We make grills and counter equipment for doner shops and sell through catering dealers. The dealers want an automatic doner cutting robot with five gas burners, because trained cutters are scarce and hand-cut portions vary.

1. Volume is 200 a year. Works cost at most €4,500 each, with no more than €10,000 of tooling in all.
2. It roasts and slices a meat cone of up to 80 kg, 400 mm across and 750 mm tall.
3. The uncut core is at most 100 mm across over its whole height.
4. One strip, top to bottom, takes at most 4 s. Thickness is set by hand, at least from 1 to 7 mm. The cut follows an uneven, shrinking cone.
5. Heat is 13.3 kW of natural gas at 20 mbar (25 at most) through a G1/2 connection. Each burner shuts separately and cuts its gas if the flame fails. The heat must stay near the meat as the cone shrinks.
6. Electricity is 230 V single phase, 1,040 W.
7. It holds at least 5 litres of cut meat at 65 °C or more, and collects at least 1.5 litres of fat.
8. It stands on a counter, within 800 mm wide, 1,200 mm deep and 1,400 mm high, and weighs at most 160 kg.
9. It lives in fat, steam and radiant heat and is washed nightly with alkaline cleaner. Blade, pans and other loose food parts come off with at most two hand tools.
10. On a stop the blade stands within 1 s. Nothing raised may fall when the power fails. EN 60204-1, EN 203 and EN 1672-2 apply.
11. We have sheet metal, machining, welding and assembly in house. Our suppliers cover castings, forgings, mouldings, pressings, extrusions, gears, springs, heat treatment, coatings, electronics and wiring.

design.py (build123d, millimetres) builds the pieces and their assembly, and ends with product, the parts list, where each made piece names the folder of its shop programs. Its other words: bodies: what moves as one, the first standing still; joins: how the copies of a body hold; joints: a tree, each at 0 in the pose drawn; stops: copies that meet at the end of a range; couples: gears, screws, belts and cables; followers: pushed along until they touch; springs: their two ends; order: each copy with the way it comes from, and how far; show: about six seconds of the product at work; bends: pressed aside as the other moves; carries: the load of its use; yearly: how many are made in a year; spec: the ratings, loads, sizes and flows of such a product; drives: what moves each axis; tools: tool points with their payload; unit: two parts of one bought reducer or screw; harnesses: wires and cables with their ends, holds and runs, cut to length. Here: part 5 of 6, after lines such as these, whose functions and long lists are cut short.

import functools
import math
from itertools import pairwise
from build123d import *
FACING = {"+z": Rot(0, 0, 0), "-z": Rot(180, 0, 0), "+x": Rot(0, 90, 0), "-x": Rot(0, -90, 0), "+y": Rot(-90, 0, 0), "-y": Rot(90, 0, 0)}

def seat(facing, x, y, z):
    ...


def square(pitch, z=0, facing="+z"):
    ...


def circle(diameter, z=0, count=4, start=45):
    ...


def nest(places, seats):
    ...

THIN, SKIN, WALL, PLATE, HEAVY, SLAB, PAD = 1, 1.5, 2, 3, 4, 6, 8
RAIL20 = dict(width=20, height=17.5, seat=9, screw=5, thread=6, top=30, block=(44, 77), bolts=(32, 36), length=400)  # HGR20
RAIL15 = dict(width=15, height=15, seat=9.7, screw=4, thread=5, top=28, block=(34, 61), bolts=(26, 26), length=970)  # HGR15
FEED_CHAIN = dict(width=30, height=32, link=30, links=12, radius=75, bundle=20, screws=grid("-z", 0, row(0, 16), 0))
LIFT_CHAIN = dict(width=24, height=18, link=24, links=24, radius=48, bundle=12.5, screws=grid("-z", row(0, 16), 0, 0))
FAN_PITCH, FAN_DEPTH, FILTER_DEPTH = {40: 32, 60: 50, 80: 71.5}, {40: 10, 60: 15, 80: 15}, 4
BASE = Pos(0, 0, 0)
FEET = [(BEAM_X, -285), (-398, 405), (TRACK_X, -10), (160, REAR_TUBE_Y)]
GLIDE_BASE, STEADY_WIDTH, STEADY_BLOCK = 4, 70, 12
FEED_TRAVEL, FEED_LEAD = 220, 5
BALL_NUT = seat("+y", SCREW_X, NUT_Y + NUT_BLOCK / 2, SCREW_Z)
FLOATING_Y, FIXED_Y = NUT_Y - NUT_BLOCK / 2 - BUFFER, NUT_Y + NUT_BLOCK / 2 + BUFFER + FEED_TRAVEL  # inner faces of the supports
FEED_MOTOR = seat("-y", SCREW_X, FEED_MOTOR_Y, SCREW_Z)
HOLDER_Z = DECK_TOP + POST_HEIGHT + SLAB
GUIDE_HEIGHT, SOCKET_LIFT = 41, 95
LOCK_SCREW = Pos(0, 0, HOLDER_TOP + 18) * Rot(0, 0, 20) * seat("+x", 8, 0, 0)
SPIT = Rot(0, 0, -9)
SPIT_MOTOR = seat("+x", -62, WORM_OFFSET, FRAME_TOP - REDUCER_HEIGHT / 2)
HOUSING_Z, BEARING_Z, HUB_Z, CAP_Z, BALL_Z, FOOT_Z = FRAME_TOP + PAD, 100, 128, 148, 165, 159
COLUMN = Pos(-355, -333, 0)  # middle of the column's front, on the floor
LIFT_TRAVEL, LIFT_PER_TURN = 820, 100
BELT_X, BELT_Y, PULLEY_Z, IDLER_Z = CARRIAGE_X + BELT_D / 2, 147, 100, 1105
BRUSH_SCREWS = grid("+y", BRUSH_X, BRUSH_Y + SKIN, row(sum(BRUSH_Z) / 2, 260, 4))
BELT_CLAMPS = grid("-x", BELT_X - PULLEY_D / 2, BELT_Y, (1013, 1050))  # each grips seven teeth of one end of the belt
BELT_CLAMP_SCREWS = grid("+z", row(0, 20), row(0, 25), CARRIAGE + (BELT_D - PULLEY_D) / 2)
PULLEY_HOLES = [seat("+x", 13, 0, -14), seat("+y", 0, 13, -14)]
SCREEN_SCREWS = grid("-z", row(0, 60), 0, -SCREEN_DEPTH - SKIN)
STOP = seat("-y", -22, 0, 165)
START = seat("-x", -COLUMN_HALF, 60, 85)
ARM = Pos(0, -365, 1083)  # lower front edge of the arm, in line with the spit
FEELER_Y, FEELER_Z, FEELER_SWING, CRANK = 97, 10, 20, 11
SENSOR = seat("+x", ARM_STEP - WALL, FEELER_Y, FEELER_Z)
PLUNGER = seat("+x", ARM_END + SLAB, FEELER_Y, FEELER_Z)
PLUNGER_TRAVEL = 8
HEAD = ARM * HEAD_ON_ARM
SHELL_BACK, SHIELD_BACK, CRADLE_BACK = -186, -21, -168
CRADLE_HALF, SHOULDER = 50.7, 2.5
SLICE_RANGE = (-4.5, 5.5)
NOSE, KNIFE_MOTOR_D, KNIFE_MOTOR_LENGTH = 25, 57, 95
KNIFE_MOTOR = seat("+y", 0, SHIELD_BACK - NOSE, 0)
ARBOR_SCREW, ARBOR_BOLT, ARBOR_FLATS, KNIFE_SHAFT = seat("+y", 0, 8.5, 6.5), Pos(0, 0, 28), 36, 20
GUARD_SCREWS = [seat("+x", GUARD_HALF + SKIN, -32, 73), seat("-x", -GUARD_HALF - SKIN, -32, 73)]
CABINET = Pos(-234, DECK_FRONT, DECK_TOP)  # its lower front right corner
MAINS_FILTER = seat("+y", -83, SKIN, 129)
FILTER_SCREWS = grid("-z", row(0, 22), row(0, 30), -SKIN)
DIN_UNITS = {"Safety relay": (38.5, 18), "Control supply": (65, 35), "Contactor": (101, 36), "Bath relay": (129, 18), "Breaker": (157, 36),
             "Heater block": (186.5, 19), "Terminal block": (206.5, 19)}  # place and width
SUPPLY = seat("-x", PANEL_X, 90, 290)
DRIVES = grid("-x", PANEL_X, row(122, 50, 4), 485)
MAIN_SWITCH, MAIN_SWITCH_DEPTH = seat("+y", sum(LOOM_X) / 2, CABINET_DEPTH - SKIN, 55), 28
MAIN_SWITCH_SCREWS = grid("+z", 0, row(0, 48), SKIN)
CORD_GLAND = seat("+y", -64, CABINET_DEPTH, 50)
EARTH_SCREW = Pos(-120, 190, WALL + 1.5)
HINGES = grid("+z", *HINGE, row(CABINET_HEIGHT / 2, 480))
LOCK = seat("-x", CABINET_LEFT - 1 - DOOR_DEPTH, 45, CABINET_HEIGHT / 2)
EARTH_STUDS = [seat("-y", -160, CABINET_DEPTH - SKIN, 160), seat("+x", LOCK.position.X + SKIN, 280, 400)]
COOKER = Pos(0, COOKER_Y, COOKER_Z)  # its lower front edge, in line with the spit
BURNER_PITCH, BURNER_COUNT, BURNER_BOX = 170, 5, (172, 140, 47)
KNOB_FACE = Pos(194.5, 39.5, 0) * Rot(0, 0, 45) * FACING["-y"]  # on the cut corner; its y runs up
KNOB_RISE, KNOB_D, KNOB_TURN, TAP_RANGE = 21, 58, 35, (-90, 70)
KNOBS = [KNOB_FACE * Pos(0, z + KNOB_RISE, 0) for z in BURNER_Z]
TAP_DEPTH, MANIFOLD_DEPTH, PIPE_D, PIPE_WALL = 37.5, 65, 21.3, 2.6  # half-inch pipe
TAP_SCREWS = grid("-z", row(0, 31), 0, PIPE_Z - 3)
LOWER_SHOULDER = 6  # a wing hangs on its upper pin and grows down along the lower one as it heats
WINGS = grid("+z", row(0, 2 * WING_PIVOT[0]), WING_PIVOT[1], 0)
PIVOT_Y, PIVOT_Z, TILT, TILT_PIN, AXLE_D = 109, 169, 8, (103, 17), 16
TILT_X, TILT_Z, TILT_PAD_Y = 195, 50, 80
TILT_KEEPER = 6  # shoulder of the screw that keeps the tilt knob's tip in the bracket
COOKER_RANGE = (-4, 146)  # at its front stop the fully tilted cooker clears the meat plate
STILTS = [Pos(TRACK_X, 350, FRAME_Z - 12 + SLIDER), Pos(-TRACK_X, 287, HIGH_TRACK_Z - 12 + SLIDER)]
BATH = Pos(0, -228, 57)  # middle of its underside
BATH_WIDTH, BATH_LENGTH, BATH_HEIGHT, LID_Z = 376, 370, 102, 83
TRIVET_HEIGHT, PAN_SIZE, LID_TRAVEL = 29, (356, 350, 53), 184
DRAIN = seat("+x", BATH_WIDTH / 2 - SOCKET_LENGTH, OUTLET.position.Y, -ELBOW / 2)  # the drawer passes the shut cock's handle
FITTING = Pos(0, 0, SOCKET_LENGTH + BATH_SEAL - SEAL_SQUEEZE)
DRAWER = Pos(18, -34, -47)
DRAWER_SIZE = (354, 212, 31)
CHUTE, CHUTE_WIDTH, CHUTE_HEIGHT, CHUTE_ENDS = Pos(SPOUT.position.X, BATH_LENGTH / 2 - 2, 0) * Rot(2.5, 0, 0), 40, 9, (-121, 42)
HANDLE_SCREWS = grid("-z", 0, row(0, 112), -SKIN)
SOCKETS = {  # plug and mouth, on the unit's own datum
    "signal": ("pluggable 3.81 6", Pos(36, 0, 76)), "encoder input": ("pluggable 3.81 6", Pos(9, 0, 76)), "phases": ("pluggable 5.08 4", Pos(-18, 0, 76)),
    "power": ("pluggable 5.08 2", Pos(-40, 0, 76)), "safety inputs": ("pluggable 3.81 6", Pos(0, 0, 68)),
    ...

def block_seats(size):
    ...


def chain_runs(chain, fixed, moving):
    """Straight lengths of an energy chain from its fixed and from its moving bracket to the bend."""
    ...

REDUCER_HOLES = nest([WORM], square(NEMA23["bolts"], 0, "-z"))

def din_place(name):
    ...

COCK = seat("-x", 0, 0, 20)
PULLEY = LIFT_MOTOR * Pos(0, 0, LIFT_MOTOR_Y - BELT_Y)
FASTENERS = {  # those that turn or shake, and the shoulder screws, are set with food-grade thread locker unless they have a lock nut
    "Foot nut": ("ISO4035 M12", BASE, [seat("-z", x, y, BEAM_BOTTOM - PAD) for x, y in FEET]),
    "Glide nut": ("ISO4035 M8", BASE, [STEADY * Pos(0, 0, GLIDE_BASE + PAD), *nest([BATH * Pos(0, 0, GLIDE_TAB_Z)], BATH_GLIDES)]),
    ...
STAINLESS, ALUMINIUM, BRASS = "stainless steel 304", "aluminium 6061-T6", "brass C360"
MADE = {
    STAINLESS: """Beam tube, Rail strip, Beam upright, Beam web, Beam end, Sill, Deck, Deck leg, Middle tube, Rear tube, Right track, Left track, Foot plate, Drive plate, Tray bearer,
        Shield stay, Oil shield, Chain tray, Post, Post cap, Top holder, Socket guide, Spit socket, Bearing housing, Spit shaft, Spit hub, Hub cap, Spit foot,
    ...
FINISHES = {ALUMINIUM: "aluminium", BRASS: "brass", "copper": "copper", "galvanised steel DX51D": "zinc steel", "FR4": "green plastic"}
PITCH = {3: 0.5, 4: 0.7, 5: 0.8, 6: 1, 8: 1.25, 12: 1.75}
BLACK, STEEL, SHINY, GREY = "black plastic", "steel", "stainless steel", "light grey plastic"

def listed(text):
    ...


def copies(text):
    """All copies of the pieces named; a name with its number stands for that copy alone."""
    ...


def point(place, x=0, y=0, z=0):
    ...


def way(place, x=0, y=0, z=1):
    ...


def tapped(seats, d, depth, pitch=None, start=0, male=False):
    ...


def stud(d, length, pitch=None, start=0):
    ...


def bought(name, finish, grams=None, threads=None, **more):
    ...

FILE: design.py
SMALL_STEPPER = "stepper motor NEMA 23, 76 mm, 1.8 N m, 2.8 A"
LIFT_STEPPER = "closed-loop stepper motor NEMA 34, 4.5 N m, 4 A, keyed shaft, with encoder and 24 V power-off brake of 4 N m"
KNIFE_BLDC = "brushless motor 57 mm, 48 V 125 W, 3000 rpm, 0.4 N m, with Hall sensors, shaft end tapped M3"
BALL_SCREW, WORM_REDUCER = "ball screw 16 x 5 with flange nut SFU1605, ends machined", "worm gear reducer size 030, 40:1, NEMA 23 input"
SPIT_BEARING, IDLER = "tapered roller bearing 32004, 20 x 42 x 15", "idler pulley HTD 5M, 20 teeth, on two ball bearings"
STOP_SWITCH, ENCODER = "emergency stop switch 22 mm, latching, twist to release, 2 NC, 24 V 2 A", "sealed magnetic shaft encoder, 12 bit, 5 V, ball bearings"
CAM_LOCK, GAS_TAP, DRAIN_COCK = "cam lock 19 mm, quarter turn", "clamp-on gas tap with saddle gasket and thermoelectric safety valve, 65 mbar", "stainless ball valve DN8 with butterfly handle"
START_SWITCH, ISOLATOR = "push button 22 mm, momentary, 1 NO, 24 V 2 A, IP65", "rotary main switch, 2 pole, 230 V 16 A, IP65"
THIN_BEARING = "sealed stainless ball bearing 6706, 30 x 37 x 4, clearance C3"
FEED_CHAIN_SET = "energy chain 30 x 32, radius 75, 12 links of 30 with snap-open crossbars, end brackets with strain relief"
LIFT_CHAIN_SET = "energy chain 24 x 18, radius 48, 24 links of 24 with snap-open crossbars, end brackets with strain relief"
SHOULDER_SCREW = bought("stainless shoulder screw 5 x 2.5, M4", SHINY, 2, stud(4, 4, start=SHOULDER))
BOUGHT = {
    "Track plug": bought("ribbed tube plug 30 x 30", GREY, 5, material="HDPE"),
    "Levelling foot": bought("levelling foot 48 mm, stainless stud M12", BLACK, 70, stud(12, 36.5, start=-46)),
    "Glide": bought("levelling glide 22 mm, stainless stud M8", SHINY, 20, stud(8, 30 - GLIDE_BASE, start=-30)),
    "Web grommet": bought("grommet 32 x 4", "black rubber", 4, material="rubber EPDM"),
    "Cable clip": bought("self-adhesive cable clip 4.5 mm", BLACK, 0.7, material="PA6"),
    "Floor grommet": bought("grommet 32 x 8", "black rubber", 5, material="rubber EPDM"),
    "Socket bush": bought("graphite bronze bush 10 x 12 x 20", "brass", 6, material="phosphor bronze"),
    "Socket wing screw": bought("stainless wing screw M6 x 14", SHINY, 18, stud(6, 14, start=-14)),
    "Feed rail": bought("profile rail HGR20 x 400", STEEL, 880),
    "Feed block": bought("linear ball runner block HGH20CA", STEEL, 300, tapped(block_seats(RAIL20), 5, RAIL20["thread"])),
    "Lift rail": bought("profile rail HGR15 x 970", STEEL, 1405),
    "Lift block": bought("linear ball runner block HGH15CA", STEEL, 180, tapped(block_seats(RAIL15), 4, RAIL15["thread"])),
    "Floating support": bought("ball bearing support unit BF12", "blackened steel", 300),
    "Fixed support": bought("angular contact bearing support unit BK12", "blackened steel", 400),
    "Bearing nut": bought("bearing lock nut M12 x 1", "blackened steel", 14, tapped([BASE], 12, 8, 1, -8)),
    "Ball screw": bought(BALL_SCREW, STEEL, 480, stud(12, 14, 1, -FIXED_Y - 39)),
    "Ball nut": bought(BALL_SCREW, STEEL, 170),
    "Buffer": bought("rubber buffer 10 x 15 with stud M4", "black rubber", 4, stud(4, 7)),
    "Foot buffer": bought("polyurethane buffer 20 x 15 with stud M6", "#a8a030 plastic", 11, stud(6, SLAB)),
    "Feed motor": bought(SMALL_STEPPER, "black paint", 800), "Feed rotor": bought(SMALL_STEPPER, STEEL, 280),
    "Spit motor": bought(SMALL_STEPPER, "black paint", 800), "Spit rotor": bought(SMALL_STEPPER, STEEL, 280),
    "Lift motor": bought(LIFT_STEPPER, "black paint", 2900), "Lift rotor": bought(LIFT_STEPPER, STEEL, 800),
    "Knife motor": bought(KNIFE_BLDC, "black paint", 750, tapped(circle(39), 4, 9)), "Knife rotor": bought(KNIFE_BLDC, STEEL, 250, tapped([Pos(0, 0, KNIFE_SHAFT)], 3, 8)),
    "Coupling": bought("clamp jaw coupling 25 x 28, bores 8 and 10", "aluminium", 35),
    "Home switch": bought("inductive proximity sensor 18 x 18, sensing 5 mm to the side, 24 V NPN", "#e0a020 plastic", 25),
    "Reducer case": bought(WORM_REDUCER, "aluminium", 800, tapped(circle(65), 6, 11) + tapped(REDUCER_HOLES, 4, 9)),
    "Worm wheel": bought(WORM_REDUCER, "brass", 280), "Worm": bought(WORM_REDUCER, STEEL, 120),
    "Spit bearing cup": bought(SPIT_BEARING, STEEL, 35), "Spit bearing cone": bought(SPIT_BEARING, STEEL, 62),
    # the two shaft seals are drawn as plain rings, without their sprung lips
    "Spit seal": bought("FKM shaft seal 25 x 42 x 7", "black rubber", 10, material="rubber FKM"),
    "Knife seal": bought("FKM shaft seal 16 x 28 x 7", "black rubber", 5, material="rubber FKM"),
    "Shaft key": bought("parallel key DIN 6885 A 5 x 5 x 30", STEEL, 6),
    "Pulley key": bought("parallel key DIN 6885 A 5 x 5 x 25", STEEL, 5),
    "Drive ball": {"bought": "BALL 10", "finish": SHINY}, "Centre ball": {"bought": "BALL 8", "finish": SHINY},
    "Cable clamp": bought("stand-off cable clamp 11.5 mm with stud M4", SHINY, 16, stud(4, 4)),
    "Feed chain end": bought(FEED_CHAIN_SET, BLACK, 25, tapped(FEED_CHAIN["screws"], 4, 5)),
    "Lift chain end": bought(LIFT_CHAIN_SET, BLACK, 10, tapped(LIFT_CHAIN["screws"], 4, 5)),
    "Feed energy chain": bought(FEED_CHAIN_SET, BLACK, 160, material="PA6-GF30"),
    "Lift energy chain": bought(LIFT_CHAIN_SET, BLACK, 150, material="PA6-GF30"),
    "Slot brush": bought("strip brush 830 long, 0.15 mm nylon bristles 52 long, back tapped M4", BLACK, 130, tapped(BRUSH_SCREWS, 4, 5.5, start=SKIN), material="PA6", flexible=True),
    "Lid glide": bought("PTFE glide strip 14 x 1.5, 372 long", "white plastic", 17, material="PTFE"),
    "Door seal": bought("self-adhesive extra-soft silicone foam seal 10 x 30, 2 m", "black rubber", 100, material="foam"),
    "Drive pulley": bought("timing pulley HTD 5M, 20 teeth, bore 14 with keyway", STEEL, 110, tapped(PULLEY_HOLES, 5, 6)),
    "Idler pulley": bought(IDLER, "aluminium", 40), "Idler hub": bought(IDLER, STEEL, 14),
    "Lift belt": bought("open-ended timing belt HTD 5M, 15 wide, cut 2110 long", "black rubber", 120, material="rubber CR"),
    "Belt clamp": bought("toothed belt clamp plate HTD 5M", "aluminium", 20, tapped(BELT_CLAMP_SCREWS, 4, 8, start=BELT_CLAMP_SCREWS[0].position.Z)),
    **{f"{name} fan": bought(f"fan {size} mm, 24 V {watts} W", BLACK, size, tapped(square(FAN_PITCH[size]), 3, FAN_DEPTH[size]))
       for name, size, watts in [("Arm", 40, 1), ("Lift", 60, 1.5), ("Cabinet", 80, 2)]},
    "Arm filter": bought("air filter grille 44 x 44 with mat", BLACK, 6),
    "Lift filter": bought("air filter grille 110 x 93 with mat", GREY, 30),
    "Cabinet filter": bought("air filter grille 120 x 115 with mat", GREY, 40),
    "Touch screen": bought("touch panel 4.3 inch, 24 V 4 W, RS-485, six key inputs", "dark grey plastic", 280, tapped(SCREEN_SCREWS, 4, 7.5, start=SKIN)),
    "Keypad": bought("self-adhesive membrane keypad, six keys", "#c4c6d4 plastic", 9),
    "Stop switch": bought(STOP_SWITCH, "#e3d23a plastic", 40, stud(22, 14, 1)), "Stop button": bought(STOP_SWITCH, "#e0303a plastic", 14),
    "Start switch": bought(START_SWITCH, SHINY, 22, stud(22, 14, 1)), "Start button": bought(START_SWITCH, "#30a050 plastic", 3),
    "Main switch": bought(ISOLATOR, "dark grey plastic", 80, tapped(MAIN_SWITCH_SCREWS, 4, 7.5, start=SKIN)), "Main switch knob": bought(ISOLATOR, "#e0303a plastic", 12),
    "Feeler bearing outer": bought(THIN_BEARING, SHINY, 4), "Feeler bearing inner": bought(THIN_BEARING, SHINY, 4),
    "Tilt keeper": bought("stainless shoulder screw 5 x 6, M4", SHINY, 2.5, stud(4, 4, start=TILT_KEEPER)), "Stilt washer": {"bought": "ISO7089 M8", "finish": SHINY},
    "Stop nut": bought("fixing nut M22 x 1", BLACK, 3, tapped([BASE], 22, 6, 1, -6)),
    "Guide screw": SHOULDER_SCREW, "Wing pin": SHOULDER_SCREW, "Tilt pin": SHOULDER_SCREW,
    "Lower wing pin": bought("stainless shoulder screw 5 x 6, M4", SHINY, 2.5, stud(4, 4, start=LOWER_SHOULDER)),
    "Thickness washer": bought("light wave spring washer 6.4 x 12, 1.6 free, 40 N at 1 mm", SHINY), "Thickness shim": bought("shim washer DIN 988, 6 x 12 x 0.5", SHINY),
    "Wing washer": {"bought": "DIN137 M5", "finish": SHINY}, "Thickness clip": {"bought": "DIN6799 4"},
    "Feeler sensor": bought(ENCODER, "chrome", 12, stud(10, 8, 0.75, -8)), "Sensor shaft": bought(ENCODER, SHINY, 5),
    "Crank pin": bought("grooved spring anchor pin with neck DIN 1469, 3 x 32", SHINY),
    "Sensor nut": bought("panel nut M10 x 0.75", SHINY, 2, tapped([BASE], 10, 3, 0.75, -3)),
    "Plunger knob": bought("ball knob DIN 319 L, 25 mm, with steel tolerance ring for an 8 mm shaft", BLACK, 12, material="PA6-GF30"),
    "Lock body": bought(CAM_LOCK, "chrome", 25, stud(19, 16, 1)), "Lock barrel": bought(CAM_LOCK, "chrome", 25, tapped([seat("-z", 0, 0, -27.4)], 4, 9)),
    "Lock nut": bought("fixing nut M19 x 1", "zinc steel", 5, tapped([BASE], 19, 4, 1, -4)), "Lock cam": bought("straight lock cam 36 mm", "zinc steel", 11),
    "Panel spacer": bought("spacer 10 x 4.3 x 7", "aluminium", 2), "Board spacer": bought("nylon spacer 6 x 3.2 x 8", "white plastic", 0.2, material="PA6"),
    "Cam washer": bought("large washer ISO 7093 M4, 4.3 x 12 x 1", SHINY),
    "Earth lock washer": bought("serrated lock washer M4", SHINY),
    "Earth stud": bought("flanged stainless weld stud M4 x 10", SHINY, 1.3, stud(4, 9, start=-10), material=STAINLESS),
    "DIN rail": bought("top-hat rail TS 35 x 190", "zinc steel", 62),
    "Control supply": bought("rail clip power supply 230 V to 24 V 1.5 A 36 W", "dark grey plastic", 130),
    "Contactor": bought("rail clip contactor, 2 NO and 1 NC mirror contact, 230 V 20 A, coil 24 V", GREY, 200),
    "Bath relay": bought("rail clip solid-state relay 230 V 10 A, input 24 V", BLACK, 110),
    "Breaker": bought("rail clip residual-current circuit breaker RCBO, 2 pole, 230 V C6, 30 mA", GREY, 220),
    **dict.fromkeys(("Terminal block", "Heater block"), bought("rail clip terminal block of two separate through ways and one earth way, 230 V 24 A", GREY, 35)),
    "Safety relay": bought("rail clip safety relay 24 V 2 W, two channels, monitored start, one output at once and one delayed 1 s", "#e3d23a plastic", 150),
    "Mains filter": bought("potted two-pole mains filter 230 V 6 A", BLACK, 80, tapped(FILTER_SCREWS, 4, 7.5, start=SKIN), material="PBT-GF30"),
    "Motor supply": bought("enclosed power supply 230 V to 48 V 12.5 A 600 W", "aluminium", 950),
    "Stepper driver": bought("stepper driver 80 V 5.6 A with encoder input, stall detection, ready output, brake contact and run oscillator", "black paint", 280),
    "Knife driver": bought("brushless driver 60 V 8 A with ready output, status LED and an enable input that short-circuit brakes when open", "black paint", 280),
    "Cord gland": {"bought": "GLAND M16"}, "Gland nut": bought("gland lock nut M16 x 1.5", GREY, 2, tapped([BASE], 16, 5, 1.5, -5)),
    "Radiant plaque": bought("perforated ceramic burner plaque 166 x 134 x 13, 2.7 kW", "#ffb469 paint", 315, material="ceramic"),
    "Plaque gasket": bought("ceramic fibre tape 13 x 3", "white paint", 5, material="ceramic"),
    "Burner mesh": bought("heat-resisting woven wire mesh 170 x 138", "#ff9850 paint", 20),
    "Injector": bought("natural gas injector 1.2 mm in holder M22 x 1.5 with 6 mm compression fitting", "brass", 60, stud(22, 7, 1.5)),
    "Thermocouple": bought("flame safety thermocouple M6 with bent tip", SHINY, 5, stud(6, 7.5, start=-THIN - SKIN)),
    "Gas tap": bought(GAS_TAP, "brass", 150, tapped(TAP_SCREWS, 4, 8.5, start=3.5)), "Tap spindle": bought(GAS_TAP, "brass", 28),
    "Tap strap": bought("clamp strap for half-inch pipe", "zinc steel", 12),
    "Gas knob": bought("control knob 58 mm with steel grip spring for 8 mm D-shaft", "#303032 plastic", 26, material="PA6-GF30"),
    "Tilt knob": bought("star knob 50 mm with stainless stud M12 x 70, tip tapped M4", BLACK, 95, stud(12, 70, start=-70) + tapped([FACING["-z"]], 4, 7)),
    "Spring post": bought("grooved stainless spring post 8 x 22 with stud M4", SHINY, 9, stud(4, 4)),
    "Bath heater": bought("screw-in immersion heater 230 V 640 W with thermostat and thermal cut-out, potted head IP67 with moulded-in cable", SHINY, 260, stud(16, 13, 1.5)),
    "Bath seal": bought("food-grade FKM sealing washer 16 x 22 x 2", "black rubber", 0.7, material="rubber FKM"),
    "Drain cock": bought(DRAIN_COCK, SHINY, 80, stud(16, 13, 1.5)), "Cock plug": bought(DRAIN_COCK, SHINY, 25),
    "Drawer handle": bought("bridge handle 112 mm with M5 inserts", BLACK, 55, tapped(HANDLE_SCREWS, 5, 10.5, start=SKIN)),
}
PLANNED_THREADS = {
    "Thickness screw": stud(8, 20, start=-20), "Thickness nut": tapped([FACING["-z"]], 8, 8),
    "Knife screw": stud(8, 6, start=2), "Knife arbor": tapped([Pos(0, 0, NOSE - SHIELD_BACK - 0.2)], 8, 9.8),
    "Guard screw": stud(5, 5.7, start=1.3), "Splash shield": tapped(GUARD_SCREWS, 5, PLATE, start=SKIN), "Ear pad": tapped([BASE], 5, PLATE),
    "Plunger body": stud(16, 4.4, 1, 1.6), "Arm end": tapped([PLUNGER], 16, SLAB, 1),
}
pieces = {name: {"folder": name.lower().replace(" ", "_"), "material": material, "finish": FINISHES.get(material, SHINY)} for material, text in MADE.items() for name in listed(text)}
for name, threads in PLANNED_THREADS.items():
    pieces[name]["threads"] = threads
pieces |= BOUGHT | {name: {"bought": entry[0], "finish": SHINY} for name, entry in FASTENERS.items()}
for name in listed("Lap nut, Pod nut, Burner nut, Back nut"):  # clinch nuts of the grade for stainless sheet, which they must be harder than
    pieces[name]["material"] = "precipitation-hardened stainless steel A286"

# ================================================================ bodies, joins and joints
BURNER_NUMBERS = range(1, BURNER_COUNT + 1)
BODIES = {
    "frame": "Beam tube",
    "feed screw": "Ball screw, Bearing nut, Coupling, Feed rotor",
    "column": """Saddle, Feed block, Saddle screw, Nut block, Nut block screw, Ball nut, Ball nut screw, Buffer, Spine, Spine screw, Column foot, Motor stay, Crown plate,
        Buffer shelf, Foot buffer, Column loom bar, Lift rail, Lift rail screw, Lift motor, Lift motor screw, Idler fork, Fork screw, Idler hub, Idler screw, Lift belt, Slot brush, Brush screw,
        Home switch-2, Lift switch screw, Column shell, Column back, Shell screw, Lap nut, Motor hood, Lift fan, Lift filter, Lift fan screw, Column cap, Cap screw, Cap bolt,
        Pod bracket, Pod, Pod cheek, Pod screw, Touch screen, Screen clamp, Screen screw, Keypad, Stop switch, Stop nut,
        Pod nut, Feed flag, Feed flag screw, Belt guard, Belt guard screw, Lift motor nut, Idler nut, Start switch,
        Feed chain end-2, Feed energy chain, Tail chain screw, Chain tab, Lift chain end-1, Lift energy chain, Bar chain screw""",
    "lift rotor": "Lift rotor, Pulley key, Drive pulley, Pulley set screw", "idler": "Idler pulley",
    "stop button": "Stop button", "start button": "Start button", "main switch": "Main switch knob",
    "arm": """Carriage, Lift block, Carriage screw, Belt clamp, Belt clamp screw, Bridge, Bridge screw, Arm screw, Arm top, Arm front, Arm back, Arm root, Arm end,
        Lid lug, Loom post, Spring hook, Arm lid, Lid screw, Arm fan, Arm filter, Arm fan screw, Cradle cheek, Cradle back, Guide screw, Thickness washer, Feeler sensor, Sensor nut, Feeler spring,
        Plunger body, Plunger spring, Feeler stop, Lift flag, Lift flag screw, Feeler boss, Feeler bearing outer, Cable clamp-4, Chain anchor, Lift chain end-2, Carriage chain screw, Anchor screw""",
    "head": """Motor shell, Shell end, Thickness nut, Splash shield, Slice deflector, Ear pad, Knife motor, Knife motor screw, Seal housing, Knife seal,
        Knife guard, Guard cheek, Guard stop, Guard screw""",
    "knife": "Knife rotor, Knife arbor, Arbor set screw, Arbor bolt, Knife pin, Knife, Knife screw",
    "thickness screw": "Thickness screw, Thickness shim, Thickness clip",
    "feeler": "Feeler bar, Feeler lug, Feeler horn, Feeler driver, Feeler bearing inner, Crank pin, Driver set screw, Sensor shaft", "plunger": "Plunger pin, Plunger knob",
    "spit": """Spit shaft, Shaft key, Worm wheel, Spit bearing cone, Spit hub, Hub pin, Hub cap, Hub set screw, Drive ball, Centre ball, Spit foot, Spit bar, Spit tip,
        Plate collar, Meat plate""",
    "spit rotor": "Spit rotor, Worm", "socket": "Spit socket, Socket bush", "socket screw": "Socket wing screw",
    "door": "Door, Door seal, Hinge socket, Earth stud-2, Earth nut-2, Lock body, Lock nut", "lock": "Lock barrel, Lock cam, Cam washer, Cam screw",
    "yoke": "Right bracket, Left bracket, Slider, Short slider, Stilt, Stilt washer, Stilt screw, Cooker axle, Pivot bush, Right axle screw, Left axle screw, Tilt pin, Spring post, Tilt spring",
    "cooker": """Cooker right, Cooker left, Cooker top, Cooker floor, Cooker back, Back screw, Back nut, Crossbar, Face strip, Shield lug, Burner box, Burner baffle, Venturi,
        Injector, Radiant plaque, Burner mesh, Burner screw, Burner nut, Thermocouple, Probe nut, Manifold, Manifold plug, Manifold screw, Gas inlet, Gas tap, Feed tube,
        Plaque gasket, Tap strap, Tap screw, Tilt plate, Tilt pad, Tilt plate screw, Wing pin-1, Wing pin-2, Pivot nut-1, Pivot nut-2, Wing washer""",
    "tilt knob": "Tilt knob, Tilt keeper",
    "left wing": "Left wing, Wing sector-1, Wing foot-1, Lower wing pin-1, Pivot nut-3", "right wing": "Right wing, Wing sector-2, Wing foot-2, Lower wing pin-2, Pivot nut-4",
    **{f"tap {k}": f"Tap spindle-{k}, Gas knob-{k}" for k in BURNER_NUMBERS},
    "drawer": "Drawer, Drawer front, Drawer handle, Handle screw", "lid": "Sliding lid", "drain": "Cock plug",
}
JOINS = {
    # TIG seams; lapped sheets are spot-welded, and the earth studs stud-welded
    "weld": [("Beam tube", "Beam upright, Beam web, Beam end"), ("Beam tube-1", "Rail strip-1, Chain tray, Foot plate-1, Beam lug-1, Steady block"),
             ("Beam tube-2", "Rail strip-2, Sill, Shield stay, Beam lug-2"), ("Steady block", "Steady bar"), ("Foot leg-1", "Foot plate-3"), ("Foot leg-2", "Foot plate-4"),
             ("Sill", "Deck, Left track"), ("Post", "Deck, Post cap"), ("Beam web", "Middle tube, Rear tube, Bath angle-1, Bath angle-2"),
             ("Right track", "Middle tube, Rear tube, Foot leg-1"), ("Deck leg", "Deck, Foot plate-2"), ("Rear tube", "Foot leg-2, Tray bearer"),
             ("Middle tube", "Drive plate, Tray bearer"), ("Top holder", "Socket guide"), ("Spit bar", "Spit foot, Spit tip, Plate collar"),
             ("Spine", "Column foot, Motor stay, Crown plate, Buffer shelf"), ("Column foot", "Motor stay, Column loom bar"), ("Crown plate", "Column loom bar"),
             ("Column shell", "Pod bracket"), ("Column back", "Motor hood"), ("Pod", "Pod cheek"), ("Column loom bar-2", "Chain tab"),
             ("Arm top", "Arm front, Arm back, Loom post, Spring hook, Cradle cheek"), ("Cradle cheek", "Cradle back"), ("Arm top, Arm front, Arm back", "Arm root, Arm end"),
             ("Arm front", "Cradle cheek, Lid lug-1, Lid lug-2, Lid lug-5"), ("Arm back", "Lid lug-3, Lid lug-4, Feeler boss"),
             ("Motor shell", "Shell end, Splash shield"), ("Shell end", "Thickness nut"), ("Splash shield", "Ear pad, Slice deflector"),
             ("Feeler bar", "Feeler lug, Feeler horn"), ("Arm end", "Feeler stop"),
             ("Guard cheek-1", "Knife guard, Guard stop-1"), ("Guard cheek-2", "Knife guard, Guard stop-2"), ("Tilt plate", "Tilt pad"),
             ("Right bracket", "Stilt-1"), ("Left bracket", "Stilt-2"), ("Cabinet floor", "Door sill-1"), ("Cabinet roof", "Door sill-2"),
             ("Cabinet floor, Cabinet roof", "Cabinet front, Cabinet back, Cabinet loom bar"), ("Cabinet back", "Cabinet front, Hinge pin, Earth stud-1"), ("Door", "Hinge socket, Earth stud-2"),
             ("Cooker right, Cooker left", "Cooker top, Cooker floor, Crossbar, Face strip"), ("Cooker floor", "Shield lug"), ("Manifold", "Manifold plug, Gas inlet"),
             *((f"Burner box-{k}", f"Burner baffle-{k}, Venturi-{k}") for k in BURNER_NUMBERS),
             ("Left wing", "Wing sector-1, Wing foot-1"), ("Right wing", "Wing sector-2, Wing foot-2"),
             ("Drawer rail-1", "Fat chute"), ("Drawer rail-2", "Glide tab"),
             ("Bath", "Bath rim, Fat chute, Bath socket, Drain elbow, Drawer rail, Bath angle-3, Bath angle-4, Bath angle-5"), ("Drawer", "Drawer front"), ("Drip tray", "Tray collar, Tray spout, Tray rib")],
    "press": [("Right track", "Track plug-1"), ("Left track", "Track plug-2"), ("Bearing housing", "Spit bearing cup, Spit seal"), ("Spit shaft", "Spit bearing cone"),
              ("Spit hub", "Hub pin"), ("Spit socket", "Socket bush"), ("Plunger pin", "Plunger knob"), ("Feeler boss", "Feeler bearing outer"),
              ("Seal housing", "Knife seal"), ("Knife arbor", "Knife pin"), ("Feeler driver", "Crank pin"), ("Column back", "Lap nut"), ("Pod bracket", "Pod nut"),
              ("Cooker left", "Back nut-1, Back nut-2, Back nut-3"), ("Cooker right", "Back nut-4, Back nut-5, Back nut-6"),
              *((f"Burner box-{k}", f"Burner nut-{2 * k - 1}, Burner nut-{2 * k}") for k in BURNER_NUMBERS), *((f"Tap spindle-{k}", f"Gas knob-{k}") for k in BURNER_NUMBERS)],
    "clamp": [("Coupling", "Ball screw, Feed rotor"), ("DIN rail", ", ".join(DIN_UNITS)), ("Manifold", "Gas tap, Tap strap")],
    "crimp": [(f"Feed tube-{k}", f"Gas tap-{k}, Injector-{k}") for k in BURNER_NUMBERS],
    # the plaque gaskets are laid in high-temperature ceramic cement; the rest is self-adhesive
    "glue": [("Keypad", "Column shell"), ("Cable clip", "Beam tube-2"), ("Door seal", "Door"), *((f"Plaque gasket-{k}", f"Radiant plaque-{k}") for k in BURNER_NUMBERS)],
    "rests": [("Oil shield", "Shield stay"), ("Meat plate", "Plate collar"), ("Spit foot", "Drive ball, Centre ball"), ("Perforated tray", "Bath"),
              ("Meat pan", "Perforated tray"), ("Fixed lid", "Meat pan"), ("Drip tray", "Tray bearer")],
}
RIGHT, LEFT, BACK, FRONT, UP, DOWN = [1, 0, 0], [-1, 0, 0], [0, 1, 0], [0, -1, 0], [0, 0, 1], [0, 0, -1]
AHEAD, ASTERN, HEAD_UP, HEAD_DOWN = way(HEAD, 0, 1, 0), way(HEAD, 0, -1, 0), way(HEAD), way(HEAD, z=-1)
KNOB_WAY = way(KNOB_FACE)


def joint(name, kind, on, at, axis, span=None, moves=None, **more):
    return {"name": name, "type": kind, "on": on, "moves": moves or name, "at": at, "axis": axis, **({"range": list(span)} if span else {}), **more}


joints = [
    joint("feed", "slide", "frame", point(BALL_NUT), BACK, (0, FEED_TRAVEL), "column"),
    joint("feed screw", "hinge", "frame", point(FEED_MOTOR), BACK),
    joint("lift", "slide", "column", point(COLUMN * BELT_CLAMPS[0]), UP, (-LIFT_TRAVEL, 0), "arm"),
    joint("lift rotor", "hinge", "column", point(COLUMN * PULLEY), BACK),
    joint("idler", "hinge", "column", point(COLUMN, BELT_X, BELT_Y, IDLER_Z), BACK),
    joint("slice", "slide", "arm", point(HEAD, 0, -100, 0), AHEAD, SLICE_RANGE, "head"),
    joint("thickness screw", "hinge", "arm", point(HEAD, 0, CRADLE_BACK, 0), ASTERN, [360 * s / PITCH[8] for s in SLICE_RANGE], holds_by=["Thickness washer-1", "Thickness screw-1"]),
    joint("knife", "hinge", "head", point(HEAD * KNIFE_MOTOR), AHEAD),
    joint("feeler", "hinge", "arm", point(ARM * SENSOR), RIGHT, (-2 * FEELER_SWING, 0)),
    joint("plunger", "slide", "arm", point(ARM * PLUNGER), RIGHT, (0, PLUNGER_TRAVEL)),
    joint("stop button", "slide", "column", point(COLUMN * STOP), BACK, (0, 4), holds_by=["Stop switch-1", "Stop button-1"]),
    joint("start button", "slide", "column", point(COLUMN * START), RIGHT, (0, 2)),
    joint("main switch", "hinge", "frame", point(CABINET * MAIN_SWITCH), BACK, (0, 90), holds_by=["Main switch-1", "Main switch knob-1"]),
    joint("spit", "hinge", "frame", [0, 0, BEARING_Z], UP),
    joint("spit rotor", "hinge", "frame", point(SPIT_MOTOR), RIGHT),
    joint("socket screw", "screw", "frame", point(LOCK_SCREW), way(LOCK_SCREW), (0, 2400), pitch=PITCH[6], comes_out=True),
    joint("socket", "slide", "frame", [0, 0, HOLDER_Z], UP, (0, SOCKET_LIFT), comes_out=True, after={"socket screw": 360}, holds_by=["Socket wing screw-1", "Spit socket-1"]),
    joint("door", "hinge", "frame", point(CABINET * HINGES[0]), DOWN, (0, 186), lifts_off=True),
    joint("lock", "hinge", "door", point(CABINET * LOCK), LEFT, (0, 90), holds_by=["Lock body-1", "Lock barrel-1"]),
    joint("cooker slide", "slide", "frame", point(STILTS[0]), FRONT, COOKER_RANGE, "yoke"),
    joint("cooker tilt", "hinge", "yoke", point(COOKER, 0, PIVOT_Y, PIVOT_Z), LEFT, (0, TILT), "cooker"),
    joint("tilt knob", "screw", "cooker", point(COOKER, TILT_X, TILT_PAD_Y, TILT_Z), BACK, (0, 3270), pitch=PITCH[12]),
    joint("left wing", "hinge", "cooker", point(COOKER * WINGS[0]), UP, (-8, 70), holds_by=["Wing washer-1", "Wing sector-1"]),
    joint("right wing", "hinge", "cooker", point(COOKER * WINGS[1]), DOWN, (-8, 70), holds_by=["Wing washer-2", "Wing sector-2"]),
    # a tap is also pushed in while its burner is lit by hand; only its turn is given
    *(joint(f"tap {k}", "hinge", "cooker", point(COOKER * KNOBS[k - 1], z=-TAP_DEPTH), KNOB_WAY, TAP_RANGE, holds_by=[f"Gas tap-{k}", f"Tap spindle-{k}"]) for k in BURNER_NUMBERS),
    joint("drawer", "slide", "frame", point(BATH * DRAWER), RIGHT, (0, DRAWER_SIZE[0]), comes_out=True),
    joint("lid", "slide", "frame", point(BATH, 0, 0, LID_Z), RIGHT, (0, LID_TRAVEL), lifts_off=True),
    joint("drain", "hinge", "frame", point(BATH * DRAIN * FITTING * COCK), UP, (0, 90), holds_by=["Drain cock-1", "Cock plug-1"]),
]
STOPS = [("feed", 0, "Buffer-1, Floating support"), ("feed", FEED_TRAVEL, "Buffer-2, Fixed support"), ("lift", 0, "Carriage, Buffer-3"),
         ("lift", -LIFT_TRAVEL, "Bridge, Foot buffer"), *(("slice", end, "Motor shell, Guide screw-1") for end in SLICE_RANGE),
         ("feeler", 0, "Feeler horn, Feeler stop-1"), ("feeler", -2 * FEELER_SWING, "Feeler horn, Feeler stop-2"), ("plunger", 0, "Plunger knob, Plunger body"),
         ("plunger", PLUNGER_TRAVEL, "Plunger pin, Plunger body"), *(("cooker slide", end, f"Slider-1, Track stop-{k}") for k, end in enumerate(COOKER_RANGE, 1)),
         *(("cooker tilt", end, "Cooker right, Tilt pin") for end in (0, TILT)), ("socket", 0, "Spit socket, Socket guide"), ("drawer", 0, "Drawer front, Drawer rail-1"),
         *(("lid", end, "Sliding lid, Bath") for end in (0, LID_TRAVEL))]


# ================================================================ order of assembly
def first(text):
    return [{"put": copies(text)}]


def put(side, text, travel=300):
    """One step for each entry; entries are parted by semicolons."""
    return [{"put": copies(entry), "from": side, "travel": travel} for entry in text.split(";")]


def lead(text, *moves):
    return [{"put": copies(entry), "path": [list(move) for move in moves]} for entry in text.split(";")]


def fasten(text, travel=45):
    """Each fastener goes in along its own axis."""
    steps = []
    for name in listed(text):
        sides = {}
        for copy, place in zip(copies(name), nest(FASTENERS[name][1:2], FASTENERS[name][2])):
            sides.setdefault(tuple(way(place)), []).append(copy)
        steps += [{"put": alike, "from": list(side), "travel": travel} for side, alike in sides.items()]
    return steps


def group(name, *steps):
    return [{"group": name, "steps": sum(steps, [])}]


order = sum([
    # the welded beam
    first("Beam tube-1"), put(UP, "Beam upright; Beam tube-2"), put(FRONT, "Rail strip", 420),
    put(RIGHT, "Beam web"), put(FRONT, "Beam lug"), put(BACK, "Beam end"), put(DOWN, "Steady block"),
    # the frame is built onto the milled beam
    put(RIGHT, "Middle tube; Rear tube; Right track; Bath angle-1, Bath angle-2"), put(LEFT, "Chain tray"),
    put(UP, "Sill; Left track; Deck; Post; Post cap; Shield stay; Drive plate; Tray bearer"), put(DOWN, "Steady bar; Deck leg; Foot leg; Foot plate"),
    *(step for k in range(1, len(FEET) + 1) for step in (group(f"foot {k}", first(f"Levelling foot-{k}"), put(UP, f"Foot nut-{k}")), put(DOWN, f"@foot {k}"))),
    put(RIGHT, "Web grommet; Cable clamp-2, Cable clamp-3", 60), put(LEFT, "Cable clamp-1"),
    put(UP, "Cable clip"), put(FRONT, "Slider-1; Track plug-1", 490), put(BACK, "Short slider; Track plug-2"), fasten("Track stop", 20),
    # spit drive
    group("spit gearmotor", first("Reducer case, Worm wheel, Worm"), put(LEFT, "Spit motor, Spit rotor"), fasten("Spit motor screw", 100)),
    # a tapered bearing comes apart: on the bench each ring is pressed by its own face, and the spindle then slides into the reducer's hollow shaft
    group("keyed shaft", first("Spit shaft"), put(DOWN, "Spit bearing cone"), put(way(SPIT, 1, 0, 0), "Shaft key")),
    group("spit spindle", first("Bearing housing"), put(UP, "Spit bearing cup; @keyed shaft; Spit seal; Spit hub"), fasten("Hub pin", 60)),
    put(DOWN, "@spit gearmotor"), put(UP, "@spit spindle"), fasten("Housing screw"),
    put(UP, "Drive ball; Centre ball; Hub cap"), fasten("Hub set screw"),
    # feed axis
    put(LEFT, "Feed rail"), fasten("Feed rail screw"), lead("Feed block-1, Feed block-2", (0, 400, 0), (-300, 0, 0)), lead("Feed block-3, Feed block-4", (0, 320, 0), (-300, 0, 0)),
    group("feed drive", first("Ball screw, Ball nut"), put(FRONT, "Nut block"), fasten("Ball nut screw"), put(FRONT, "Buffer-1; Floating support"),
          put(BACK, "Buffer-2; Fixed support; Bearing nut; Coupling; Motor mount; Feed motor, Feed rotor"), fasten("Feed motor screw", 100)),
    put(LEFT, "Support shim; @feed drive"), fasten("Support screw, Support nut, Mount screw", 60), put(UP, "Home switch-1"), fasten("Feed switch screw"),
    put(LEFT, "Saddle"), fasten("Saddle screw, Nut block screw"), put(LEFT, "Feed flag"), fasten("Feed flag screw"), put(FRONT, "Beam front"), fasten("Beam front screw"),
    put(DOWN, "Glide-1"), put(UP, "Glide nut-1"), lead("Feed chain end-1", (0, 0, 10), (-200, 0, 0)), fasten("Tray chain screw"),
    # column, built on the bench
    group("column", first("Spine"), put(BACK, "Motor stay; Buffer shelf"), put(DOWN, "Column foot"), put(UP, "Column loom bar; Crown plate"), put(BACK, "Chain tab"),
          put(LEFT, "Lift rail", 40), fasten("Lift rail screw"),
          lead("Lift block-1, Lift block-3", (0, 0, -963), (-30, 0, 0), (0, 22, 0), (-200, 0, 0)), lead("Lift block-2, Lift block-4", (0, 0, -890), (-30, 0, 0), (0, 22, 0), (-200, 0, 0)),
          put(DOWN, "Buffer-3", 40), put(UP, "Foot buffer", 40),
          group("keyed motor", first("Lift motor, Lift rotor"), put(RIGHT, "Pulley key")), put(BACK, "@keyed motor"), fasten("Lift motor screw", 160), fasten("Lift motor nut", 20),
          lead("Drive pulley", (0, -32, 0), (-200, 0, 0)), fasten("Pulley set screw", 15), lead("Belt guard", (0, -30, 0), (-200, 0, 0)), fasten("Belt guard screw", 15),
          lead("Carriage", (0, 250, 0)), put(LEFT, "Lift flag", 25), fasten("Carriage screw, Lift flag screw", 25),
          group("idler", first("Idler fork"), put(DOWN, "Idler pulley, Idler hub"), fasten("Idler screw, Idler nut")), put(BACK, "@idler"), fasten("Fork screw"),
          [{"put": ["Lift belt-1"], "in_place": "threaded"}], put(BACK, "Belt clamp"),
          fasten("Belt clamp screw"), put(RIGHT, "Bridge"), fasten("Bridge screw"), put(DOWN, "Home switch-2", 40), fasten("Lift switch screw"),
          lead("Lift chain end-1", (0, -30, 0), (-200, 0, 0)), fasten("Bar chain screw"),
          group("moving anchor", first("Chain anchor"), put(FRONT, "Lift chain end-2"), fasten("Carriage chain screw")), put(LEFT, "@moving anchor; Cable clamp-4"), fasten("Anchor screw"),
          [{"put": ["Lift energy chain-1"], "in_place": "threaded"}],
          put(UP, "Feed chain end-2"), fasten("Tail chain screw", 20), put(RIGHT, "Slot brush"), fasten("Brush screw")),
    put(LEFT, "@column"), fasten("Spine screw", 160), [{"put": ["Feed energy chain-1"], "in_place": "threaded"}],
    # arm and head
    group("arm", first("Arm top"), put(DOWN, "Loom post; Spring hook; Arm front; Arm back; Lid lug"), put(BACK, "Arm root"),
          put(RIGHT, "Feeler boss; Arm end; Feeler stop"), put(FRONT, "Cradle cheek; Cradle back"),
          lead("Feeler sensor, Sensor shaft", (-20, 0, 0), (0, 0, -80)), lead("Sensor nut; Feeler bearing outer, Feeler bearing inner", (25, 0, 0), (0, 0, -80)),
          group("driver", first("Feeler driver"), put(LEFT, "Crank pin")), lead("@driver", (32, 0, 0), (0, 0, 80)), fasten("Driver set screw"), put(DOWN, "Feeler spring"),
          group("feeler", first("Feeler bar"), put(LEFT, "Feeler lug"), put(RIGHT, "Feeler horn")), lead("@feeler", (3.8, 0, 0), (0, 80, 0)),
          group("plunger", first("Plunger body"), put(LEFT, "Plunger spring; Plunger pin"), put(RIGHT, "Plunger knob")), put(RIGHT, "@plunger"),
          group("head", first("Shell end"), put(AHEAD, "Thickness nut; Motor shell; Splash shield"), put(HEAD_UP, "Ear pad"), put(HEAD_DOWN, "Slice deflector"),
                group("knife drive", first("Knife motor, Knife rotor"), put(AHEAD, "Seal housing; Knife seal")),
                lead("@knife drive", way(HEAD, 0, -18, 0), way(HEAD, z=-200)), fasten("Knife motor screw"),
                group("arbor", first("Knife arbor"), fasten("Knife pin")), put(AHEAD, "@arbor"), fasten("Arbor bolt, Arbor set screw"), put(ASTERN, "Thickness screw"),
                lead("Thickness shim; Thickness washer", way(HEAD, 0, 10, 0), way(HEAD, z=-80))),
          lead("@head", way(HEAD, 0, -7, 0), way(HEAD, z=150)), put(RIGHT, "Guide screw-1, Guide screw-2", 40),
          put(LEFT, "Guide screw-3, Guide screw-4", 40), put(HEAD_DOWN, "Thickness clip")),
    put(FRONT, "@arm"), fasten("Arm screw"),
    # cabinet
    group("cabinet", first("Cabinet floor"), put(UP, "Cabinet loom bar; Cabinet roof"), put(FRONT, "Cabinet front"), put(BACK, "Cabinet back; Hinge pin"), put(LEFT, "Door sill"),
          lead("Earth stud-1; Earth nut-1", (0, -22, 0), (-250, 0, 0)),
          group("panel", first("Mounting panel"), put(LEFT, "DIN rail"), fasten("DIN rail screw"), put(BACK, "; ".join(DIN_UNITS)),
                put(LEFT, "Motor supply; Stepper driver; Knife driver; Board spacer; Main board"), fasten("Unit screw, Board screw", 90)),
          put(LEFT, "Panel spacer; @panel"), fasten("Panel screw"), lead("Mains filter", (0, 0, 60), (0, 22, 0), (-250, 0, 0)), fasten("Filter screw"),
          lead("Cabinet fan", (0, -22, 0), (-250, 0, 0)), put(BACK, "Cabinet filter; Cord gland"), fasten("Cabinet fan screw, Vent screw"),
          lead("Vent nut; Gland nut", (0, -22, 0), (-250, 0, 0)), lead("Main switch, Main switch knob", (0, -110, 0), (-250, 0, 0)), fasten("Main switch screw")),
    put(LEFT, "@cabinet"), lead("Earth lock washer; Cabinet screw; Earth screw; Floor grommet", (0, 0, 33), (-250, 0, 0)),
    # covers
    group("arm lid", first("Arm lid"), put(UP, "Arm fan"), put(DOWN, "Arm filter"), fasten("Arm fan screw")), put(DOWN, "@arm lid", 100), fasten("Lid screw"),
    group("column back", first("Column back"), put(BACK, "Motor hood"), fasten("Lap nut"), put(DOWN, "Lift fan"), put(LEFT, "Lift filter"), fasten("Lift fan screw")),
    group("column shell", first("Pod bracket"), fasten("Pod nut"), put(BACK, "Column shell"), put(FRONT, "Keypad; Stop switch, Stop button"), put(BACK, "Stop nut-1")),
    put(FRONT, "@column shell"), put(LEFT, "Start switch, Start button"), lead("Stop nut-2", (26, 0, 0), (0, 40, 0), (0, 0, 130), (0, 130, 0)), put(UP, "@column back", 1200),
    fasten("Shell screw", 20), put(UP, "Column cap"), fasten("Cap screw, Cap bolt"),
    group("pod", first("Pod"), put(LEFT, "Pod cheek-1"), put(RIGHT, "Pod cheek-2"), put(FRONT, "Touch screen"), put(BACK, "Screen clamp"), fasten("Screen screw")),
    put(FRONT, "@pod"), fasten("Pod screw"),
    group("door", first("Door"), put(BACK, "Hinge socket"), put(RIGHT, "Earth stud-2; Door seal"), put(LEFT, "Lock body, Lock barrel"),
          put(RIGHT, "Lock nut; Lock cam; Cam washer; Earth nut-2"), fasten("Cam screw")),
    lead("@door", (0, 0, 20), (-200, 0, 0)),
    # trays
    group("bath", first("Bath"), group("chute", first("Drawer rail-1"), put(way(CHUTE, 0, 1, 0), "Fat chute")),
          put(DOWN, "Drain elbow; @chute; Drawer rail-2; Glide tab; Glide-2, Glide-3"), lead("Glide nut-2, Glide nut-3", (0, 0, 18), (-50, 0, 0), (0, -100, 0)),
          put(BACK, "Bath socket"), put(RIGHT, "Bath angle-5"), put(LEFT, "Bath angle-3, Bath angle-4"),
          put(UP, "Bath rim; Lid glide; Lid ledge"), fasten("Ledge screw"), put(BACK, "Bath seal-1; Bath heater", 400), put(RIGHT, "Bath seal-2; Drain cock, Cock plug")),
    lead("@bath", (0, 0, 1), (0, -600, 0)), fasten("Bath screw, Bath nut", 150), put(UP, "Perforated tray; Meat pan; Fixed lid; Sliding lid"),
    group("drip tray", first("Drip tray"), put(UP, "Tray collar"), put(DOWN, "Tray spout; Tray rib")), put(UP, "@drip tray"), lead("Oil shield", (0, 0, 8.3), (120, 0, 0), (0, 0, 300)),
    group("drawer", first("Drawer"), put(RIGHT, "Drawer front; Drawer handle"), fasten("Handle screw")), put(RIGHT, "@drawer", 450),
    # cooker, built and leak-tested on the bench
    group("cooker", first("Cooker floor"), put(UP, "Cooker right; Cooker left"), put(FRONT, "Crossbar; Face strip; Shield lug"), put(UP, "Cooker top"), fasten("Back nut", 20),
          group("tilt plate", first("Tilt plate"), put(UP, "Tilt pad")), lead("@tilt plate", way(KNOB_FACE, z=-40), (0, 200, 0)), fasten("Tilt plate screw"),
          *(step for k in BURNER_NUMBERS for step in (
              group(f"burner {k}", first(f"Burner box-{k}"), put(FRONT, f"Burner baffle-{k}"), put(RIGHT, f"Venturi-{k}; Injector-{k}"),
                    put(BACK, f"Burner nut-{2 * k - 1}, Burner nut-{2 * k}"), group(f"plaque {k}", first(f"Radiant plaque-{k}"), put(FRONT, f"Plaque gasket-{k}")),
                    put(FRONT, f"@plaque {k}; Burner mesh-{k}")), put(BACK, f"@burner {k}"))),
          fasten("Burner screw"), put(FRONT, "Thermocouple"), fasten("Probe nut"),
          group("gas train", first("Manifold"), put(UP, "Manifold plug-1"), put(DOWN, "Manifold plug-2"), put(BACK, "Gas inlet"),
                *(put(KNOB_WAY, f"Gas tap-{k}, Tap spindle-{k}") for k in BURNER_NUMBERS), put(way(KNOB_FACE, z=-1), "Tap strap"), fasten("Tap screw"), put(DOWN, "Feed tube", 30)),
          lead("@gas train", (7, 0, 0), (0, 30, 0), (-12, 0, 0), (0, 200, 0)), fasten("Manifold screw"), put(KNOB_WAY, "Gas knob"),
          put(DOWN, "Right bracket"), put(LEFT, "Cooker axle; Left bracket", 500), put(DOWN, "Stilt"), put(RIGHT, "Pivot bush; Tilt pin"),
          fasten("Right axle screw, Left axle screw"), put(FRONT, "Tilt knob"), put(BACK, "Tilt keeper"), lead("Spring post", (-8, 0, 0), (0, 0, -100)), put(DOWN, "Tilt spring", 50),
          put(BACK, "Cooker back"), fasten("Back screw")),
    lead("@cooker", (0, 0, 30), (0, 300, 0)), put(UP, "Stilt washer", 20), fasten("Stilt screw", 66),
    group("left wing", first("Left wing"), put(UP, "Wing sector-1"), put(DOWN, "Wing foot-1")), put(FRONT, "@left wing", 100),
    group("right wing", first("Right wing"), put(UP, "Wing sector-2"), put(DOWN, "Wing foot-2")), put(FRONT, "@right wing", 100),
    put(UP, "Wing washer; Wing pin-1, Wing pin-2"), put(DOWN, "Lower wing pin-1, Lower wing pin-2", 20),
    lead("Pivot nut-1", (0, 0, -8), (50, 0, 0), (0, -100, 0)), lead("Pivot nut-2", (0, 0, -8), (-50, 0, 0), (0, -100, 0)), put(UP, "Pivot nut-3, Pivot nut-4", 10),
    # knife and spit
    put(AHEAD, "Knife; Knife screw", 100), group("guard", first("Knife guard"), put(LEFT, "Guard cheek-1"), put(RIGHT, "Guard cheek-2"), put(ASTERN, "Guard stop")),
    lead("@guard", way(HEAD, 0, 2.6, 20), way(HEAD, z=200)), put(RIGHT, "Guard screw-1"), put(LEFT, "Guard screw-2"),
    group("spit", first("Spit bar"), put(DOWN, "Plate collar; Spit foot"), put(UP, "Spit tip")), put(UP, "@spit"), put(way(SPIT, 0, -1, 0), "Meat plate", 500),
    group("holder", first("Top holder"), put(UP, "Socket guide")), put(UP, "@holder"), fasten("Holder screw"),
    group("socket", first("Spit socket"), put(DOWN, "Socket bush")), put(UP, "@socket"), put(way(LOCK_SCREW), "Socket wing screw"),
], [])


# ================================================================ wiring
# 230 V, 6 A: cord, terminal block, main switch, residual-current breaker, filter. It feeds the control supply and, through both poles of the contactor,
#   the motor supply and the bath relay (heater 2.8 A, by the heater block and the base loom).
# 48 V, 12.5 A: motor supply; the drivers take 7.2 A, and 10.6 A at the knife's peak. Stepper drivers 1, 2 and 3 run lift (4 A, with its encoder, feed chain loom),
#   spit and feed (2.8 A each, base loom); the knife driver runs the knife motor (3.3 A; phases and Hall sensors each in a screened cable of their own).
# 24 V, 1.5 A: control supply, main board J1. J1 feeds the safety relay, J3 the touch panel (RS-485), J4 the brake, the lift home switch and two fans,
#   J5 the cabinet fan, J6 the feed home switch.
# 5 V, 0.5 A: converter on the main board, for the controller and the feeler's encoder (J3).
# Stop: both contacts of the stop button go to the safety relay. SAFE drops at once: the lift brake closes, and the knife driver loses its enable (J7) and brakes
#   the blade in 0.3 s. One second later the contactor opens. Only the start button, with the contactor's mirror contact shut, sets the relay again.
# Lift brake: its current runs from SAFE through the lift driver's own brake contact (J7), which opens on any alarm and on loss of the 48 V. Each driver's
#   ready output goes to J2; if one opens, the board drops the brake in hardware too, and the controller stops the rest.
# Everything on the column and the arm but the lift motor and its fan comes through one 37-pin D-sub pair under the motor hood.
def end(on, by, place, **more):
    return {"on": copies(on)[0], "by": by, "at": point(place), "out": way(place), "row": way(place, 1, 0, 0), **more}


def plugged(on, datum, socket, **more):
    return end(on, SOCKETS[socket][0], datum * SOCKETS[socket][1], **more)


def on_board(ref):
    return {"board": "Main board-1", "ref": ref}


def terminal(unit, side, y=0, pitch=6.2, depth=40):
    place = {"top": seat("+x", 45, y, depth), "bottom": seat("-x", -45, y, depth), "upper": Pos(34, y, 50), "lower": Pos(-34, y, 50)}[side]
    return end(unit, "ferrule", din_place(unit) * place * Rot(0, 0, 90), pitch=pitch)


def supply_terminal(y):
    return end("Motor supply", "ferrule", CABINET * SUPPLY * Pos(-105, y, 18) * Rot(0, 0, 90), pitch=7)


def filter_terminal(facing, z):
    return end("Mains filter", "spade 6.3", CABINET * seat(facing, MAINS_FILTER.position.X, 14, MAINS_FILTER.position.Z + z), pitch=14)


def switch_terminal(y):
    return end("Main switch", "ferrule", CABINET * MAIN_SWITCH * seat("-z", 0, y, -MAIN_SWITCH_DEPTH), pitch=10)


def chain_end(copy, place, chain):
    return {"by": copy, "at": point(place, z=chain["height"] / 2), "along": way(place, 0, 1, 0)}


def tie(on, at, along=UP):
    return {"tie": copies(on)[0], "at": at, "along": along}


def fork(at, along):
    return {"at": at, "along": along}


def laid(*via, cover="braid"):
    return {"via": list(via), "cover": cover}


def chained(start, finish, chain, fixed, moving):
    bend = point(fixed, 0, chain["link"] / 2 + chain_runs(chain, fixed, moving)[0] + chain["radius"], chain["height"] / 2 + chain["radius"])
    return {"via": [start, (chain["links"] + 1) * chain["link"], bend, finish], "chain": True}


def dressed(*via, **more):
    return {"via": list(via), "dressed": True, **more}


def wires(size, amps, start, finish, text):
    """Wires between two ends; text lists net, pin, pin and colour of each."""
    return [[net, f"{start}.{a}", f"{finish}.{b}", f"{size} {colour}", amps] for net, a, b, colour in map(str.split, listed(text))]


def cable(kind, start, finish, cores, colours="white brown green yellow grey pink", pin=1, to_pin=1):
    """A screened cable's last entry is its drain wire."""
    colours = colours.split()[:len(cores) - 1] + ["bare"] if "screened" in kind else colours.split()
    return {"kind": kind, "from": start, "to": finish,
            "cores": [[net, str(pin + k), str(to_pin + k), colour, amps] for k, ((net, amps), colour) in enumerate(zip(cores, colours))]}


def nets(text, amps):
    return [(net, amps) for net in text.split()]


def inline(by, body, at, out, across, **more):
    """One half of a plug pair that hangs in its cables."""
    return {"by": by, "body": body, "at": at, "out": out, "row": across, **more}


def phases(motor, amps):
    return [(f"{motor}_{phase}", amps) for phase in ("A1", "A2", "B1", "B2")]


def harness(name, after, ends, runs, holds=None, **conductors):
    return {"name": name, "after": after, "ends": ends, "holds": holds or {}, "runs": runs, **conductors}


cab, col, arm = (functools.partial(point, datum) for datum in (CABINET, COLUMN, ARM))
POWER, SIGNAL = "0.75 mm2", "AWG22"
WIRED = "Floor grommet-1"
DRIVERS = {"KNIFE": "Knife driver-1", "LIFT": "Stepper driver-1", "SPIT": "Stepper driver-2", "FEED": "Stepper driver-3"}
DRIVER_Y = {name: place.position.Y for name, place in zip(DRIVERS, DRIVES)}
COLUMN_PLUG, LIFT_FAN_PLUG, LIFT_SWITCH_PLUG, ARM_FAN_PLUG = col(-4, 252, 171), col(-17, 365, 135), col(-42, 19, 970), arm(-175, 66, 39)
D_SUB_AMPS = 7.5  # turned contacts
COLUMN_CABLES = [  # kind, end in the cabinet and its first pin, first pin of the D-sub, end on the column or arm, cores
    ("3x0.5 screened robot cable", "knife driver", 1, 1, "knife motor", nets("U V W", 3.3) + nets("MOTOR_SCREEN", 0)),
    ("4x0.25 robot cable", "safety", 1, 5, "stop", nets("STOP_A1 STOP_A2 STOP_B1 STOP_B2", 0.03)),
    ("2x0.14 robot cable", "safety", 5, 9, "start", nets("START_1 START_2", 0.02)),
    ("5x0.14 screened robot cable", "hall input", 1, 14, "hall", nets("HALL_5V HALL_0V HALL_U HALL_V HALL_W HALL_SCREEN", 0.02)),
    ("2x0.14 robot cable", "io", 4, 24, "arm fan", nets("+24V FANS", 0.05)),
    ("3x0.14 robot cable", "io", 1, 26, "switch", nets("+24V GND LIFT_HOME", 0.02)),
    ("4x0.14 screened robot cable", "data", 1, 29, "screen", nets("+24V GND", 0.17) + nets("BUS_A BUS_B GND", 0.02)),
    ("3x0.14 screened robot cable", "data", 6, 34, "feeler", nets("+5V GND ANGLE GND", 0.02)),
]


def at_driver(name, socket):
    return plugged(DRIVERS[name], CABINET * DRIVES[list(DRIVERS).index(name)], socket, keyed="coding pins")


harnesses = [
    # the cord goes on for 1.5 m to its plug
    harness("Mains cord", WIRED, {"plug": {"by": "open", "at": cab(-64, 350, 50), "out": FRONT}, "in": terminal("Terminal block", "top", depth=28)},
            [["plug", 26, "gland", 285, cab(-63, 278, 58), cab(-60, 262, 100), cab(-56, 262, 160), cab(-48, 236, 198), cab(-41, 208, 178), "in"]],
            {"gland": {"by": "Cord gland-1", "at": point(CABINET * CORD_GLAND, z=12), "along": BACK}},
            cables=[cable("3x1 cable 600 V", "plug", "in", nets("PE", 0) + nets("N L", 4.6), "green-yellow blue brown")]),
    harness("Switch feed", WIRED, {"block": terminal("Terminal block", "bottom", 3.1), "switch": switch_terminal(18)},
            [dressed("block", 0, cab(-56, 210, 24), cab(-108, 212, 26), cab(-122, 240, 37), "switch", cover="sleeve")],
            wires=wires("1 mm2", 4.6, "block", "switch", "N 1 1 blue, L 2 2 brown")),
    harness("Breaker feed", WIRED, {"switch": switch_terminal(-2), "breaker": terminal("Breaker", "bottom", pitch=18)},
            [dressed("switch", 0, cab(-122, 215, 57), cab(-112, 165, 28), cab(-62, 157, 14), "breaker", cover="sleeve")],
            wires=wires("1 mm2", 4.6, "switch", "breaker", "N0 1 1 blue, L0 2 2 brown")),
    harness("Switched mains", WIRED, {"breaker": terminal("Breaker", "top", pitch=18), "filter": filter_terminal("+z", 28)},
            [dressed("breaker", 0, cab(-62, 157, 170), cab(-112, 130, 175), cab(-100, 40, 190), cab(-85, 18, 195), "filter")],
            wires=wires(POWER, 4.6, "breaker", "filter", "N1 1 1 blue, L1 2 2 brown")),
    harness("Heater earth", WIRED, {"block": terminal("Terminal block", "bottom", -6.2, depth=12), "heater": terminal("Heater block", "bottom", 6.2)},
            [dressed("block", 0, cab(-27, 200, 26), cab(-50, 193, 26), "heater")], wires=wires("1 mm2", 0, "block", "heater", "PE 1 1 green-yellow")),
    harness("Filtered mains", WIRED, {"filter": filter_terminal("-z", -28), "supply": terminal("Control supply", "bottom"), "contactor": terminal("Contactor", "bottom", pitch=18)},
            [dressed("filter", 0, cab(-80, 16, 35), "fork"), dressed("fork", 0, cab(-54, 63, 26), "supply"), dressed("fork", 0, cab(-58, 90, 15), "contactor")],
            {"fork": fork(cab(-66, 42, 16), BACK)},
            wires=wires(POWER, 0.2, "filter", "supply", "N2 1 1 blue, L2 2 2 brown") + wires(POWER, 4.4, "filter", "contactor", "N2 1 1 blue, L2 2 2 brown")),
    harness("Drive mains", WIRED, {"contactor": terminal("Contactor", "top", pitch=18), "supply": supply_terminal(26), "relay": terminal("Bath relay", "top"),
                                   "block": terminal("Heater block", "upper")},
            [dressed("contactor", 0, cab(-60, 101, 168), "fork"), dressed("fork", 0, cab(-98, 108, 182), cab(-75, 116, 187), "supply"),
             dressed("fork", 0, cab(-98, 118, 163), cab(-62, 129, 162), "relay"), dressed("fork", 0, cab(-104, 125, 155), cab(-102, 175, 148), cab(-88, 186, 130), "block")],
            {"fork": fork(cab(-82, 101, 169), LEFT)},
            wires=wires(POWER, 1.6, "contactor", "supply", "N3 1 1 blue, L3 2 2 brown") + wires(POWER, 2.8, "contactor", "relay", "L3 2 1 brown")
            + wires(POWER, 2.8, "contactor", "block", "N3 1 1 blue")),
    harness("Heater link", WIRED, {"relay": terminal("Bath relay", "bottom", depth=20), "block": terminal("Heater block", "bottom", -6.2, depth=20)},
            [dressed("relay", 0, cab(-32, 136, 27), cab(-32, 174, 27), "block")], wires=wires(POWER, 2.8, "relay", "block", "HEATER 1 1 brown")),
    harness("Frame earth", WIRED, {"block": terminal("Terminal block", "lower", -6.2),
                                   "stud": {"on": "Earth screw-1", "by": "ring M4", "at": point(CABINET * EARTH_SCREW, z=-1), "out": RIGHT, "row": UP}},
            [dressed("block", 0, cab(-86, 198, 54), cab(-90, 192, 14), "stud")], wires=wires("1.5 mm2", 0, "block", "stud", "PE 1 1 green-yellow")),
    harness("Door earth", "@door", {name: {"on": f"Earth stud-{k}", "by": "ring M4", "at": point(CABINET * place, z=1), "out": out, "row": way(place)}
                                    for k, (name, place, out) in enumerate(zip(("cabinet", "door"), EARTH_STUDS, (UP, DOWN)), 1)},
            [["cabinet", 250, cab(-166, 285, 215), cab(-184, 262, 280), cab(-198, 272, 345), "door"]], wires=wires("1.5 mm2 flex", 0, "cabinet", "door", "PE 1 1 green-yellow")),
    harness("Supply earth", WIRED, {"block": terminal("Terminal block", "upper", -6.2), "supply": supply_terminal(39)},
            [dressed("block", 0, cab(-84, 200, 140), cab(-78, 192, 178), cab(-55, 135, 188), "supply")], wires=wires("1 mm2", 0, "block", "supply", "PE 1 1 green-yellow")),
